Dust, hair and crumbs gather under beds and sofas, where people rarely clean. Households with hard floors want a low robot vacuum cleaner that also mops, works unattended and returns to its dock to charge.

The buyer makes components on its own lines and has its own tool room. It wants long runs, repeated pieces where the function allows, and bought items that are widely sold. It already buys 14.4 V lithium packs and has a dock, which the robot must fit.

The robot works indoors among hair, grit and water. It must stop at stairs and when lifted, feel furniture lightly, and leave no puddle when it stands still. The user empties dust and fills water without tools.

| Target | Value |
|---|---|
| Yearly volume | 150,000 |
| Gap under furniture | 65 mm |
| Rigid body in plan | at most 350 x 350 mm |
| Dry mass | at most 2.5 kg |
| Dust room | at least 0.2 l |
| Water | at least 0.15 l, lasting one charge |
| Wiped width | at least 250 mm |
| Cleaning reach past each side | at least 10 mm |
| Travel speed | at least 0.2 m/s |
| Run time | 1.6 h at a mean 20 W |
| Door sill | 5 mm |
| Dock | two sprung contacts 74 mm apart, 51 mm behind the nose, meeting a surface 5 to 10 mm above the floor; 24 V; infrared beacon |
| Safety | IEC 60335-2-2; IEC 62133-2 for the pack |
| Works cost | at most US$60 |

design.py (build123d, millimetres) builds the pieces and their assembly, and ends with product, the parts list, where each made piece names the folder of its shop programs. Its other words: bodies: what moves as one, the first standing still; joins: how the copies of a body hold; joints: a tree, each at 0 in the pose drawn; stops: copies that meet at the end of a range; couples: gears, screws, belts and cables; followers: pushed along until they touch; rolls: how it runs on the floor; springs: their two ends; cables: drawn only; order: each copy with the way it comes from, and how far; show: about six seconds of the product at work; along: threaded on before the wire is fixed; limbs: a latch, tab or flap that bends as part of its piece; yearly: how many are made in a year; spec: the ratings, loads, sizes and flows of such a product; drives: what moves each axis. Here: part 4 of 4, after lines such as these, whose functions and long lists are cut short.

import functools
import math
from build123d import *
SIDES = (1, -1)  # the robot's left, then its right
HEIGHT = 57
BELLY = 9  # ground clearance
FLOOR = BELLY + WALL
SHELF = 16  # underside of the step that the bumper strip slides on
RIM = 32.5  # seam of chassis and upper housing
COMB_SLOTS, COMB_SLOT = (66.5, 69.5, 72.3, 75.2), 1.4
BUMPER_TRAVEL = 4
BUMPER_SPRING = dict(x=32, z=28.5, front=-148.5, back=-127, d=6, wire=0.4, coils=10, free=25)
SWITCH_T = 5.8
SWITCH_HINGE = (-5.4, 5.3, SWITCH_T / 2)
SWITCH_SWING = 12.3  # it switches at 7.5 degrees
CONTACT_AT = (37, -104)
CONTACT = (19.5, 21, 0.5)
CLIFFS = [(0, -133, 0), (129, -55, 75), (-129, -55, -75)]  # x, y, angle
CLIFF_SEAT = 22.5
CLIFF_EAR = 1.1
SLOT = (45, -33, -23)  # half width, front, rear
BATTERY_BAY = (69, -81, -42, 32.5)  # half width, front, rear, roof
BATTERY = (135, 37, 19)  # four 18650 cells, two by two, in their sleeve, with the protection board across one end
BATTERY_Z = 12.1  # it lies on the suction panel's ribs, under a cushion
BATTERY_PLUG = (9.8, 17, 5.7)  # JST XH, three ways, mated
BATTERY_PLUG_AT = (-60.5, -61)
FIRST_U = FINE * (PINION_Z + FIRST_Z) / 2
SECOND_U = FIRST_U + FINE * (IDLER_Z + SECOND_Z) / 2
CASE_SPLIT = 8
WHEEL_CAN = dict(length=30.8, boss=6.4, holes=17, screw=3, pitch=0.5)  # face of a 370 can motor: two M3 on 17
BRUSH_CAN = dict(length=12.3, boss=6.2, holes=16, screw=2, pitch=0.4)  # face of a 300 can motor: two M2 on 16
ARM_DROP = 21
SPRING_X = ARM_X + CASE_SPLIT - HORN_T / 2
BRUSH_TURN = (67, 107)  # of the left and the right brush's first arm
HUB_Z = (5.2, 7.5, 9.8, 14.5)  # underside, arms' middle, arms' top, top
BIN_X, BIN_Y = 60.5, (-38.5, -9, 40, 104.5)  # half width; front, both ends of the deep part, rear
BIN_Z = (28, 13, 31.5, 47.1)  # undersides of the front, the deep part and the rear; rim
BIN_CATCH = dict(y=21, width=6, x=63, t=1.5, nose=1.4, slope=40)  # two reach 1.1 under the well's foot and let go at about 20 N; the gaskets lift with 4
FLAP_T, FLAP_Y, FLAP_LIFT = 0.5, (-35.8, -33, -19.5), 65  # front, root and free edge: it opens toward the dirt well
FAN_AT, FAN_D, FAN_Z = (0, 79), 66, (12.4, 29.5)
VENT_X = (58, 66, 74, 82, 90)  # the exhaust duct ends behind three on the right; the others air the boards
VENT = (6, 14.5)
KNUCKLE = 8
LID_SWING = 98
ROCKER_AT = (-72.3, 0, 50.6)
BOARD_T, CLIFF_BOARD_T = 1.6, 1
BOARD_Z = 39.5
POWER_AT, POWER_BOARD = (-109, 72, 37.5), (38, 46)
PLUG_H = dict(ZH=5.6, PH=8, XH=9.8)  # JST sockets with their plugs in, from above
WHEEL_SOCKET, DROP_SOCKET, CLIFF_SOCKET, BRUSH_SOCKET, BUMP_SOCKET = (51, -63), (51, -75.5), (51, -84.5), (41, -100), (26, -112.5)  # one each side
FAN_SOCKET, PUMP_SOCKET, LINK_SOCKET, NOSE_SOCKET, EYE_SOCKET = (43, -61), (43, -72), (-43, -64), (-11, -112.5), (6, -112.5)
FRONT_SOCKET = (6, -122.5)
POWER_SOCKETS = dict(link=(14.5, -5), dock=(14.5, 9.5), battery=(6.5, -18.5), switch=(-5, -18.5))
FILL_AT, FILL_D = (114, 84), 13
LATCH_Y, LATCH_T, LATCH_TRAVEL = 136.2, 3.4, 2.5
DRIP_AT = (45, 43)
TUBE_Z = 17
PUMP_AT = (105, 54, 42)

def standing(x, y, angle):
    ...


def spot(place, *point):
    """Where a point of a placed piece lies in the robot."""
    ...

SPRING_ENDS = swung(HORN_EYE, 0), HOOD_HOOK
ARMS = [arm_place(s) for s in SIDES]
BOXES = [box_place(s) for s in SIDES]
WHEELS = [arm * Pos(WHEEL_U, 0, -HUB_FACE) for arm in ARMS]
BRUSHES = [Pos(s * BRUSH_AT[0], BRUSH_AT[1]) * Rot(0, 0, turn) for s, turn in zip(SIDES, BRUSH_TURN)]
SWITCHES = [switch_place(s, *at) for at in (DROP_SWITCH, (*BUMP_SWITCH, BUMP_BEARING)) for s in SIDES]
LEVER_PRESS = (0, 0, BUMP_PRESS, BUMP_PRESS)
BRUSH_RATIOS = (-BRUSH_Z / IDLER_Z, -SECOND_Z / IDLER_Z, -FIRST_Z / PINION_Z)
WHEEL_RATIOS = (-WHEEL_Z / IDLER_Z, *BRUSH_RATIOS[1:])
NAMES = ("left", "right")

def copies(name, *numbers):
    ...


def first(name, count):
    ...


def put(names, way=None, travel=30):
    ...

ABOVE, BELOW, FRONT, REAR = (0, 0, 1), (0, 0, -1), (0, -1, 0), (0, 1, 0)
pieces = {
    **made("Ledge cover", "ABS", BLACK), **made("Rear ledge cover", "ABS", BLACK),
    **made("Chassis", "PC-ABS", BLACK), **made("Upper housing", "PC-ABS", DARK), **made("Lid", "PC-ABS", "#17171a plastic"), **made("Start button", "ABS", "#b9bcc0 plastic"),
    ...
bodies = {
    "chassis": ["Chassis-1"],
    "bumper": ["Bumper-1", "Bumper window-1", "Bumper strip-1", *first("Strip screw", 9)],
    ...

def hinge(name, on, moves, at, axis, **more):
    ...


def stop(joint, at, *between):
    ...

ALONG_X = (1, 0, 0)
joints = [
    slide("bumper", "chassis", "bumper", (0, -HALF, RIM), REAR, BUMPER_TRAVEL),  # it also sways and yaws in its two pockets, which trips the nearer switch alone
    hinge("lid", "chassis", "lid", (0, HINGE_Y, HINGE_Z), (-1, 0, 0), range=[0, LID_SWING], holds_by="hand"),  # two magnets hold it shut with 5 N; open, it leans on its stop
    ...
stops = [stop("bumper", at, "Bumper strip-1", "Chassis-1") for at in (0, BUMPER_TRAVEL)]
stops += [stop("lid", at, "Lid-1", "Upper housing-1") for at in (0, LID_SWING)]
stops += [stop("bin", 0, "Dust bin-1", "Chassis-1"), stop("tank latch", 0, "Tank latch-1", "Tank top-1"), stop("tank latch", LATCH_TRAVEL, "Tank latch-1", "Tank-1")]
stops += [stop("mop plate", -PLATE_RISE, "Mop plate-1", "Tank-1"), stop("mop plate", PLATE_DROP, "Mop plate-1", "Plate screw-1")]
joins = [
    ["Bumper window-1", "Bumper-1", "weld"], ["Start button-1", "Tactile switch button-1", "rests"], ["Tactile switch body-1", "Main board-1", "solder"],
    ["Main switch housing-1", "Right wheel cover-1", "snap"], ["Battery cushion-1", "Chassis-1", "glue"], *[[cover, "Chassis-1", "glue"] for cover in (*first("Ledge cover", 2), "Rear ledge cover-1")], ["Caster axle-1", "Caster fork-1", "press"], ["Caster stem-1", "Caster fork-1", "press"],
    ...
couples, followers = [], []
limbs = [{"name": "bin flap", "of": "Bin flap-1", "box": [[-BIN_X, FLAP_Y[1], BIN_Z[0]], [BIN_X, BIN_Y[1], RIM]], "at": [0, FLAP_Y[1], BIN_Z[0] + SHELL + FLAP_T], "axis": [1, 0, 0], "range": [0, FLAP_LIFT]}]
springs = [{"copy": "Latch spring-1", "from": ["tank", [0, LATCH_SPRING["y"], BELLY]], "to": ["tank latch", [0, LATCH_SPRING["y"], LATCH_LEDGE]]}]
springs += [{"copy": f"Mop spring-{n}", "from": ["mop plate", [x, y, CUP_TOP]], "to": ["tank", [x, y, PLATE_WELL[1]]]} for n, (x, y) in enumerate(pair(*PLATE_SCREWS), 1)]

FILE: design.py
drives = [{"joint": "fan", "by": ["Blower housing-1", "Blower impeller-1"], "rated": 0.006, "peak": 0.01, "speed": 84000},
          {"joint": "pump", "by": ["Pump body-1", "Pump rotor-1"], "rated": 0.001, "peak": 0.003, "speed": 18000}]
groups = []

def gear_train(name, n, on, place, axis, ratios, output, motor):
    """Bodies, joints and meshes from an output gear back to its motor; n numbers the four trains."""
    shaft = motor.replace("-", " shaft-")
    stages = [(f"{name} second gear", SECOND_U, [f"Second gear-{n}"]), (f"{name} first gear", FIRST_U, [f"First gear-{n}"]), (f"{name} motor", 0, [f"Pinion-{n}", shaft])]
    driver, gear = name, output
    for (stage, u, members), ratio in zip(stages, ratios):
        bodies[stage] = members
        joints.append(hinge(stage, on, stage, spot(place, u, 0, CASE_SPLIT / 2), axis))
        couples.append({"follows": stage, "drive": driver, "ratio": ratio, "between": [members[0], gear]})
        driver, gear = stage, members[0]
    joins.append([f"Pinion-{n}", shaft, "press"])
    return [motor, shaft]


def train_steps(n, case, motor, output, cover, screws, way):
    """The order in which a gear case is filled; way points out of its open side."""
    back, shaft, pins = [-c for c in way], motor.replace("-", " shaft-"), copies("Gear pin", 2 * n - 1, 2 * n)
    kind, k = motor.split("-")
    joins.append([pins[1], case, "press"])  # a light fit that locates the cover; both pins are shut in between blind holes
    return [put([motor, shaft], back), put(copies(f"{kind} screw", 2 * int(k) - 1, 2 * int(k)), way), put(f"Pinion-{n}", way), put(pins, way),
            put(f"First gear-{n}", way), put(f"Second gear-{n}", way), put(output, way), put(cover, way), put(screws, way)]


for n, (side, name) in enumerate(zip(SIDES, NAMES), 1):
    arm, wheel, brush, out, inboard = f"{name} arm", f"{name} wheel", f"{name} brush", (side, 0, 0), (-side, 0, 0)
    case, cover, core = f"{name.title()} arm case-1", f"{name.title()} wheel cover-1", f"{name.title()} brush core-1"
    case_screws, tufts = copies("Gear case screw", 3 * n - 2, 3 * n - 1, 3 * n), copies("Bristle tuft", 3 * n - 2, 3 * n - 1, 3 * n)
    bodies[arm] = [case, f"Arm cover-{n}", *case_screws, f"Wheel motor-{n}", f"Axle bush-{n}", *copies("Wheel motor screw", 2 * n - 1, 2 * n), *copies("Gear pin", 2 * n - 1, 2 * n)]
    bodies[wheel] = [f"Wheel gear-{n}", f"Wheel hub-{n}", f"Tyre-{n}", f"Wheel screw-{n}"]  # two flats drive the hub; the screw only keeps it on
    bodies[brush] = [f"Brush gear-{n}", core, f"Brush star-{n}", *tufts]
    joints += [hinge(f"{name} suspension", "chassis", arm, spot(ARMS[n - 1], 0, 0, 0), (-1, 0, 0), range=[0, ARM_DROP], lifted=True),
               hinge(wheel, arm, wheel, spot(WHEELS[n - 1], 0, 0, 0), ALONG_X), hinge(brush, "chassis", brush, spot(BRUSHES[n - 1], 0, 0, HUB_Z[3]), (0, 0, -side))]
    stops += [stop(f"{name} suspension", at, case, cover) for at in (0, ARM_DROP)]
    drives += [{"joint": wheel, "by": gear_train(wheel, n, arm, ARMS[n - 1], ALONG_X, WHEEL_RATIOS, f"Wheel gear-{n}", f"Wheel motor-{n}"), "rated": 0.1, "peak": 0.25, "speed": 550},
               {"joint": brush, "by": gear_train(brush, n + 2, "chassis", BOXES[n - 1], (0, 0, -side), BRUSH_RATIOS, f"Brush gear-{n}", f"Brush motor-{n}"), "rated": 0.02, "peak": 0.04, "speed": 900}]
    catch, y, root = f"{name} bin catch", BIN_CATCH["y"], BIN_Z[3] - 0.5
    x0, x1 = sorted([side * (BIN_X + 0.5), side * (BIN_X + 5)])
    limbs.append({"name": catch, "of": "Bin cover-1", "box": [[x0, y - BIN_CATCH["width"], RIM - 1], [x1, y + BIN_CATCH["width"], root]],
                  "at": [side * (BIN_CATCH["x"] - BIN_CATCH["t"] / 2), y, root], "axis": [0, side, 0], "range": [0, 5.5]})
    followers.append({"joint": catch, "between": [catch, "Upper housing-1"], "toward": -1})
    for k, switch, presser in ((n, f"{name} drop switch", case), (n + 2, f"{name} bump switch", "Bumper-1")):
        bodies[switch] = [f"Microswitch lever-{k}"]
        joints.append(hinge(switch, "chassis", switch, spot(SWITCHES[k - 1], *SWITCH_HINGE), (0, 0, side), range=[-LEVER_PRESS[k - 1], SWITCH_SWING - LEVER_PRESS[k - 1]]))
        followers.append({"joint": switch, "between": [f"Microswitch lever-{k}", presser], "toward": -1})
    springs += [{"copy": f"Wheel spring-{n}", "from": [arm, [side * SPRING_X, *SPRING_ENDS[0]]], "to": ["chassis", [side * SPRING_X, *SPRING_ENDS[1]]]},
                {"copy": f"Bumper spring-{n}", "from": ["bumper", [side * BUMPER_SPRING["x"], BUMPER_SPRING["front"], BUMPER_SPRING["z"]]],
                 "to": ["chassis", [side * BUMPER_SPRING["x"], BUMPER_SPRING["back"], BUMPER_SPRING["z"]]]}]
    joins += [[f"Axle bush-{n}", case, "press"], [f"Tyre-{n}", f"Wheel hub-{n}", "overmould"], [f"Brush star-{n}", core, "overmould"], [core, f"Brush gear-{n}", "snap"],
              *[[f"Brush star-{n}", tuft, "overmould"] for tuft in tufts], [f"Felt washer-{n}", "Chassis-1", "glue"], [f"Charging pad-{n}", "Chassis-1", "stake"],
              [f"Hinge pin-{n}", "Lid-1", "press"], [f"Handle pin-{n}", "Bin handle-1", "press"], [f"Hook tape-{n}", "Mop plate-1", "glue"], [f"Loop tape-{n}", "Mop pad-1", "sew"]]
    groups += [
        {"group": wheel, "steps": [put(f"Wheel hub-{n}"), put(f"Tyre-{n}", inboard)]},
        {"group": arm, "steps": [put(case), put(f"Axle bush-{n}", out), *train_steps(n, case, f"Wheel motor-{n}", f"Wheel gear-{n}", f"Arm cover-{n}", case_screws, out),
                                 put(f"@{wheel}", inboard, 50), put(f"Wheel screw-{n}", inboard)]},
        {"group": f"{brush} drive", "steps": [put(f"Brush case-{n}"), *train_steps(n + 2, f"Brush case-{n}", f"Brush motor-{n}", f"Brush gear-{n}", f"Brush case cover-{n}", f"Gear case screw-{n + 6}", BELOW)]},
        {"group": brush, "steps": [put(core), put(f"Brush star-{n}", ABOVE), *[put(tuft, (math.cos(a), math.sin(a), 0)) for tuft, a in zip(tufts, (math.radians(BRUSH_TURN[n - 1] + 120 * k) for k in range(3)))]]},
    ]


def switch_parts(k):
    return [f"Microswitch case-{k}", f"Microswitch lever-{k}"]


order = [
    *groups,
    {"group": "caster", "steps": [put("Caster fork-1"), put("Caster roller-1", BELOW), put("Caster axle-1", ALONG_X, 40)]},
    {"group": "bumper", "steps": [put("Bumper-1"), put("Bumper window-1", ABOVE)]},
    {"group": "main board", "steps": [put("Main board-1"), put(["Tactile switch body-1", "Tactile switch button-1"], ABOVE)]},
    {"group": "lid", "steps": [put("Lid-1"), put("Magnet-3", BELOW)]},
    {"group": "top", "steps": [put("Upper housing-1"), put("Magnet-4", ABOVE), put("Start button-1", BELOW),
                               {"put": ["@lid"], "path": [[0, 0, 3], [0, -3, 15], [0, 0, 20]]}, put("Hinge pin-1", ALONG_X, KNUCKLE + 1), put("Hinge pin-2", (-1, 0, 0), KNUCKLE + 1)]},
    {"group": "battery", "steps": [put("Battery-1"), put("Battery plug-1", ABOVE)]},
    {"group": "blower", "steps": [put(["Blower housing-1", "Blower impeller-1"]), put([*first("Blower grommet", 2), "Blower gasket-1"], ABOVE)]},
    {"group": "filter", "steps": [put("Filter frame-1"), *[put(layer, REAR) for layer in ("Mesh filter-1", "Foam filter-1", "Pleated filter-1", "Filter seal-1")]]},
    {"group": "bin cover", "steps": [put("Bin cover-1"), put("@filter", BELOW), put(["Bin handle-1", "Magnet-1"], ABOVE), put("Handle pin-1", ALONG_X), put("Handle pin-2", (-1, 0, 0))]},
    {"group": "bin", "steps": [put("Dust bin-1"), put("Bin flap-1", ABOVE), put("@bin cover", ABOVE, 40)]},
    # hook and loop go on as a pair, and the hook tape's adhesive then takes to the plate
    {"group": "pad", "steps": [put("Mop pad-1"), put("Pad binding-1", ABOVE), put("Pad hem-1", FRONT), put(["Loop tape-1", "Hook tape-1"], ABOVE), put(["Loop tape-2", "Hook tape-2"], ABOVE)]},
    {"group": "tank", "steps": [put("Tank-1"), put("Tank valve-1", FRONT), put("Tank latch-1", ABOVE), put("Tank top-1", ABOVE), put(["Fill plug-1", "Magnet-2"], ABOVE), put("Latch spring-1", BELOW),
                                put("Latch cover-1", BELOW), put(first("Latch screw", 2), BELOW), put(first("Mop spring", 4), BELOW), put("Mop plate-1", BELOW), put(first("Plate screw", 4), BELOW),
                                {"put": ["@pad"], "path": [[0, 0, -0.8], [0, -8, 0], [0, 0, -20]]}]},
    {"group": "body", "steps": [
        put("Chassis-1"),
        put([*first("Ledge cover", 2), "Rear ledge cover-1"], ABOVE),
        put([*first("Charging pad", 2), *first("Felt washer", 2), "Battery cushion-1"], BELOW),
        put("@caster", BELOW), put("Caster stem-1", ABOVE),
        put(first("Cliff lens", 3), ABOVE, 50), put(first("Cliff baffle", 3), ABOVE, 50), put(first("Cliff sensor board", 3), ABOVE, 50), put(first("Cliff screw", 6), ABOVE, 50),
        put("Water probe-1", REAR), put(["Drip tee-1", "Drip elbow-1", "Duct gasket-1"], ABOVE, 50),
        put("@left arm", ABOVE, 60), put("@right arm", ABOVE, 60), put(["Left wheel cover-1", "Right wheel cover-1"], ABOVE), put(first("Wheel cover screw", 6), ABOVE), put(first("Wheel spring", 2), ABOVE),
        *[put(switch_parts(k), ABOVE) for k in range(1, 5)], put(["Main switch housing-1", "Main switch rocker-1"], ABOVE),
        put("@left brush drive", ABOVE, 50), put("@right brush drive", ABOVE, 50), put(first("Brush drive screw", 4), ABOVE),
        put("@blower", ABOVE, 50), put(first("Blower screw", 2), ABOVE), put("Exhaust duct-1", ABOVE, 50), put(first("Exhaust screw", 2), ABOVE),
        put(["Pump body-1", "Pump rotor-1"], ABOVE), put(first("Pump screw", 2), ABOVE),
        put(["Suction hose-1", "Pressure hose-1", "Cross hose-1"], ABOVE, 50),
        put(first("Bumper spring", 2), ABOVE), put("@main board", ABOVE), put(["Bumper board-1", "Power board-1"], ABOVE), put("Sensor shroud-1", ABOVE), put(first("Board screw", 8), ABOVE),
        put("@bin", ABOVE, 50), put("@top", ABOVE), put(first("Housing screw", 8), BELOW, 40),
        put("@bumper", FRONT, 60), put("Bumper strip-1", BELOW), put(first("Strip screw", 9), BELOW),
        put("@battery", BELOW), put("Suction panel-1", BELOW), put(first("Panel screw", 2), BELOW), put("Nozzle lip-1", BELOW), put("Nozzle plate-1", BELOW), put(first("Nozzle screw", 5), BELOW),
        put("@left brush", BELOW), put("@right brush", BELOW),
    ]},
    put("@tank"), put("@body", FRONT, 130) | {"aside": {"Tank latch-1": [0, 0, -LATCH_TRAVEL]}},  # the deck cams the latch down on its spring
]


def lead(d, finish, *corners, end="chassis"):
    """A cable along corners, each bent to three diameters and a little; its last point lies on the body named end."""
    points, through = [Vector(c) for c in corners], []
    ways = [(b - a).normalized() for a, b in zip(points, points[1:])]
    for corner, before, after in zip(points[1:], ways, ways[1:]):
        reach = 3.1 * d * math.tan(math.radians(before.get_angle(after)) / 2)
        through += [("chassis", corner - before * reach, before), ("chassis", corner + after * reach, after)]
    through = [("chassis", points[0], ways[0]), *through, (end, points[-1], ways[-1])]
    return {"d": d, "finish": finish, "through": [[body, [round(c, 2) for c in at], [round(c, 3) for c in way]] for body, at, way in through]}


def rising(x, y, level, plug, foot=BOARD_Z):
    """The two corners by which a wire leaves its plug."""
    return [(x, y, z) for z in (foot + BOARD_T + PLUG_H[plug], level)]


def to_power(socket, dx, dy, level, plug):
    x, y = POWER_SOCKETS[socket]
    return rising(POWER_AT[0] + x + dx, POWER_AT[1] + y + dy, level, plug, POWER_AT[2])[::-1]


def to_cliff(n, pin, level):
    return [spot(standing(*CLIFFS[n]), pin, 0, z) for z in (level, CLIFF_SEAT + CLIFF_EAR + CLIFF_BOARD_T + PLUG_H["ZH"])]


def combed(x, front, rear, lane):
    """The straight run of a wire through the combs."""
    return [(x, y, COMB_LEVEL + lane) for y in (front, rear)]


WIRE, HEAVY = 1, 1.4  # 26 AWG, or a ribbon of it by its thickness; 22 AWG
RED, DULL, GREY = "red plastic", "black plastic", "grey plastic"
LOW, HIGH, OVER = 51, 52.3, 53.5  # levels of the looms: from ZH plugs, from PH plugs, and across those or from XH plugs
COMB_LEVEL = 24

# Supply rails
#   VBAT 14.4 V, 2.6 Ah from the battery (2 wires and its thermistor's, with a plug in the battery bay), through a 3 A fuse and the main switch (2 wires) on the power board.
#   VDOCK 24 V, 0.6 A from the charging pads (1 wire each), through a diode into the power board's charger: 0.67 A up to 16.8 V, with a trickle
#   for a flat pack, an end at a tenth of that current, and the pack's thermistor on its own input. It works with the main switch off, and is shut down off the dock.
#   VM 14.4 V, 1.7 A running and 2.6 A at most, over the 8-way link to the main board. The main switch cuts it, and with it every drive.
#   +3V3, 0.5 A from the main board's step-down converter, for the controller, the radio and every sensor.
# Loads and inputs, all on the main board
#   Wheel motors, 0.25 A each, limited to 0.4 A, which is the peak torque: DRV8870 bridges; a 6-way loom each, with the encoder's supply and two channels.
#   Brush motors, 0.08 A each, and pump, 0.1 A: a low-side MOSFET and a diode each; 2 wires each, crossed at the right brush's motor. PWM holds these motors to 12 V; the pump is pulsed.
#   Blower, 0.85 A, with its own driver: 4-way loom with VM, ground, PWM and speed signal.
#   Drop and bump switches: inputs with pull-ups; 2 wires each. A dropped wheel halts all motors.
#   Cliff sensors: ADC inputs; a 4-way loom each. Obstacle and dock receivers of the bumper board: a 6-way loom.
#   Tank sensor, dock voltage and the charger's state come over the link; bin sensor, caster sensor, gyro and start button are on the board.
cables = []
for lane, colour, link, fan, eye, cliff, wheel in ((-1.1, RED, -7, -3, -3.75, -2.25, -5), (0, DULL, -3, -1, -2.25, 2.25, -3), (1.1, GREY, 3, 2, 1.5, 0, 2)):
    low, link_x, fan_x = LOW + lane, lane - 81.5, 68 - lane
    cables += [
        lead(WIRE, colour, *rising(LINK_SOCKET[0], LINK_SOCKET[1] + link, OVER, "PH"), (link_x, LINK_SOCKET[1] + link, OVER), (link_x, -56, OVER - 1), (link_x, -48, 44), (link_x, -32, 44), (-COMB_SLOTS[3], -24, 38 + 2 * lane),
             *combed(-COMB_SLOTS[3], -15 + lane, 38.5 - lane, lane), (-78.5, 38.5 - lane, 46), (-90 - lane, 46, 47), (-90 - lane, POWER_AT[1] + POWER_SOCKETS["link"][1] + link - 4, LOW), *to_power("link", 0, link, LOW, "PH")),
        lead(WIRE, colour, *rising(FAN_SOCKET[0], FAN_SOCKET[1] + fan, OVER, "PH"), (fan_x, FAN_SOCKET[1] + fan, OVER), (fan_x, -55, OVER - 1), (fan_x, -40, 39),
             *combed(COMB_SLOTS[0], -26, FAN_AT[1], lane), (FAN_D / 2, FAN_AT[1], COMB_LEVEL + lane)),
        lead(WIRE, colour, *rising(EYE_SOCKET[0] + eye, EYE_SOCKET[1], LOW, "ZH"), *rising(FRONT_SOCKET[0] + eye, FRONT_SOCKET[1], LOW, "ZH")[::-1]),
        lead(WIRE, colour, *rising(NOSE_SOCKET[0] + cliff, NOSE_SOCKET[1], low, "ZH"), (lane - 37, -120.5, low), (lane - 37, -129, 35.5 + cliff / 2), *to_cliff(0, cliff, 35.5 + cliff / 2)),
    ]
    for k, s in enumerate(SIDES):
        plug = spot(ARMS[k], 8.6, 5.25 * s, -lane - WHEEL_CAN["length"] - 4)
        cables += [
            lead(WIRE, colour, *rising(s * WHEEL_SOCKET[0], WHEEL_SOCKET[1] + wheel, HIGH, "PH"), (plug[0], WHEEL_SOCKET[1] + wheel, HIGH), (plug[0], -50, 46), (plug[0], plug[1] + 0.8, 46), plug, end=f"{NAMES[k]} arm"),
            lead(WIRE, colour, *rising(s * CLIFF_SOCKET[0], CLIFF_SOCKET[1] + cliff, low, "ZH"), (s * 76, -79, low), (s * 116, -68, 44 + lane), *to_cliff(k + 1, cliff, 40 + lane)),
        ]
# The battery's own lead lies in the corner of its bay. The run behind the plug arches up, so that the plug can be drawn down and parted.
for s, d, colour in ((1, HEAVY, RED), (0, WIRE, GREY), (-1, HEAVY, DULL)):
    x, (front, rear) = BATTERY_PLUG_AT[0] + 2.5 * s, [BATTERY_PLUG_AT[1] + way * BATTERY_PLUG[1] / 2 for way in (-1, 1)]
    z, corner = BATTERY_Z + BATTERY[2] + BATTERY_PLUG[2] / 2, Vector(-25, 1.7 * s - 77.6, BATTERY_BAY[3] - 1.3)
    cell = Vector(-15, sum(BATTERY_BAY[1:3]) / 2 - (BATTERY[1] - BATTERY[2]) / 2, BATTERY_Z + BATTERY[2] / 2)
    outlet = cell + Vector(0, corner.Y - cell.Y, corner.Z - cell.Z).normalized() * BATTERY[2] / 2
    socket = to_power("battery", -2.5 * s, 0, OVER, "XH")
    cables += [
        lead(d, colour, (x, front, z), (x, corner.Y, corner.Z), corner, outlet),
        lead(d, colour, (x, rear, z), (x, rear + 2.5, z), (x - 1.5, rear + 8, 37.5), (s - 68, -38, 38), *combed(-COMB_SLOTS[0], -24, 43.3 - 1.4 * s, 1.4 * s),
             (-72, 43.3 - 1.4 * s, 49), (-86, 43.3 - 1.4 * s, 50), (socket[0][0], 43.3 - 1.4 * s, OVER), *socket),
    ]
# Pairs of single wires
for k, (s, colour) in enumerate(zip(SIDES, (RED, DULL))):
    pad, dock, switch = s * (CONTACT_AT[0] + CONTACT[0] / 2 - 1.5), to_power("dock", 0, -s, LOW, "PH"), to_power("switch", 1.25 * s, 0, OVER, "XH")
    cables += [
        lead(HEAVY, RED, (ROCKER_AT[0], 5 * k, ROCKER_AT[2] - 16.4), *combed(-COMB_SLOTS[2], 5 * k, 40.5 - 1.5 * k, -0.8 * s), (-74, 37.5 - 1.5 * k, 49), (-86, 37.5 - 1.5 * k, 50), (switch[0][0], 37.5 - 1.5 * k, OVER), *switch),
        lead(WIRE, colour, (pad, CONTACT_AT[1], FLOOR + 1), (pad, -89.5, FLOOR + 1), (pad, -89.5, 36.4), (s * 40, s - 78, 36.4), (-70.8, s - 78, 37 + 0.6 * s), (-70.8, -62, 38 + 0.6 * s), (-70.8, -38, 38 + 0.6 * s),
             *combed(-COMB_SLOTS[1], -25, 44 - 0.6 * s, 0.6 * s), (-76, 44.5 - 0.6 * s, 44), (-86.5, 44.5 - 0.6 * s, 45), (-0.6 * s - 86.5, 62, LOW - 0.8), (-0.6 * s - 86.5, dock[0][1], LOW), *dock),
        lead(WIRE, colour, *rising(PUMP_SOCKET[0], PUMP_SOCKET[1] - s, OVER, "PH"), (71.3 + 0.6 * s, PUMP_SOCKET[1] - s, OVER), (71.3 + 0.6 * s, -57, OVER), (71 + 0.6 * s, -40, 39), *combed(COMB_SLOTS[1], -26, 40, 0.6 * s),
             (71.5, 60, 43 + s), (71.5, 88, 43 + s), (PUMP_AT[0] + 4 * s, 100, 42 + s), (PUMP_AT[0] + 4 * s, PUMP_AT[1] + 38, PUMP_AT[2])),
    ]
    for way, wire in zip(SIDES, (RED, DULL)):
        # Plus goes to opposite tabs of the two brush motors, so that both brushes sweep inward at the front
        tab, drop, bump = spot(BOXES[k], 8 * way * s, 0, -BRUSH_CAN["length"] - 2.4), *[spot(SWITCHES[n], 2.54 * (way - 1), -4.6, SWITCH_T / 2) for n in (k, k + 2)]
        bend = -30.8 + 0.6 * way, drop[2] + 1 + way
        cables += [
            lead(WIRE, wire, *rising(s * BRUSH_SOCKET[0], BRUSH_SOCKET[1] - way, HIGH + 0.6 + 0.6 * way, "PH"), (*tab[:2], HIGH + 0.6 + 0.6 * way), tab),
            lead(WIRE, wire, *rising(s * DROP_SOCKET[0], DROP_SOCKET[1] - 0.75 * way, LOW - 0.4, "ZH"), (s * (85 + way), -70 - 0.75 * way, LOW - 0.4), (s * (85 + way), *bend), (drop[0], *bend), drop),
            lead(WIRE, wire, *rising(s * (BUMP_SOCKET[0] - 0.75 * way), BUMP_SOCKET[1], LOW + 0.6 * way, "ZH"), (s * 52, -119, LOW + 0.6 * way - 0.8), (*bump[:2], LOW + 0.6 * way - 1.2), bump),
        ]

product = {
    "name": "Slim robot vacuum and mop cleaner",
    "yearly": 150000,
    "pieces": pieces,
    "bodies": bodies,
    "joins": joins,
    "joints": joints,
    "stops": stops,
    "couples": couples,
    "followers": followers,
    "springs": springs,
    "limbs": limbs,
    "drives": drives,
    "rolls": {"along": list(FRONT), "wheels": [["left wheel", "Tyre-1"], ["right wheel", "Tyre-2"], ["caster roller", "Caster roller-1"]]},
    "cables": cables,
    "order": order,
    "show": [{"move": {"start button": 0.25}, "seconds": 0.3}, {"move": {"start button": 0, "bin flap": FLAP_LIFT}, "seconds": 0.2},
             {"move": {"roll": 400, "left brush": 1080, "right brush": 1080, "fan": 7200, "pump": 1440}, "seconds": 2.6, "steady": True},
             {"move": {"bumper": BUMPER_TRAVEL}, "seconds": 0.2},
             {"move": {"bumper": 0, "caster swivel": 180, "roll": 280, "left brush": 1440, "right brush": 1440, "fan": 10080}, "seconds": 1.2},
             {"move": {"lid": LID_SWING, "bin flap": 0}, "seconds": 1}, {"move": {"bin handle": 90, "bin": 45}, "seconds": 1}],
    # The rated dry mass (these pieces weigh 2140 g), supply and run time
    "spec": {"grams": 2500, "size": [None, None, HEIGHT], "volts": 14.4, "watts": 20, "run_hours": 1.6,
             "flows": [{"of": "air", "in": [0, sum(SLOT[1:]) / 2, SHELF], "out": [-VENT_X[1], 138, RIM + VENT[1] / 2], "open": {"bin flap": FLAP_LIFT}},
                       {"of": "water", "in": [*FILL_AT, TUBE_Z], "out": [*DRIP_AT, BELLY + 1], "bore": 0.9}]},
}
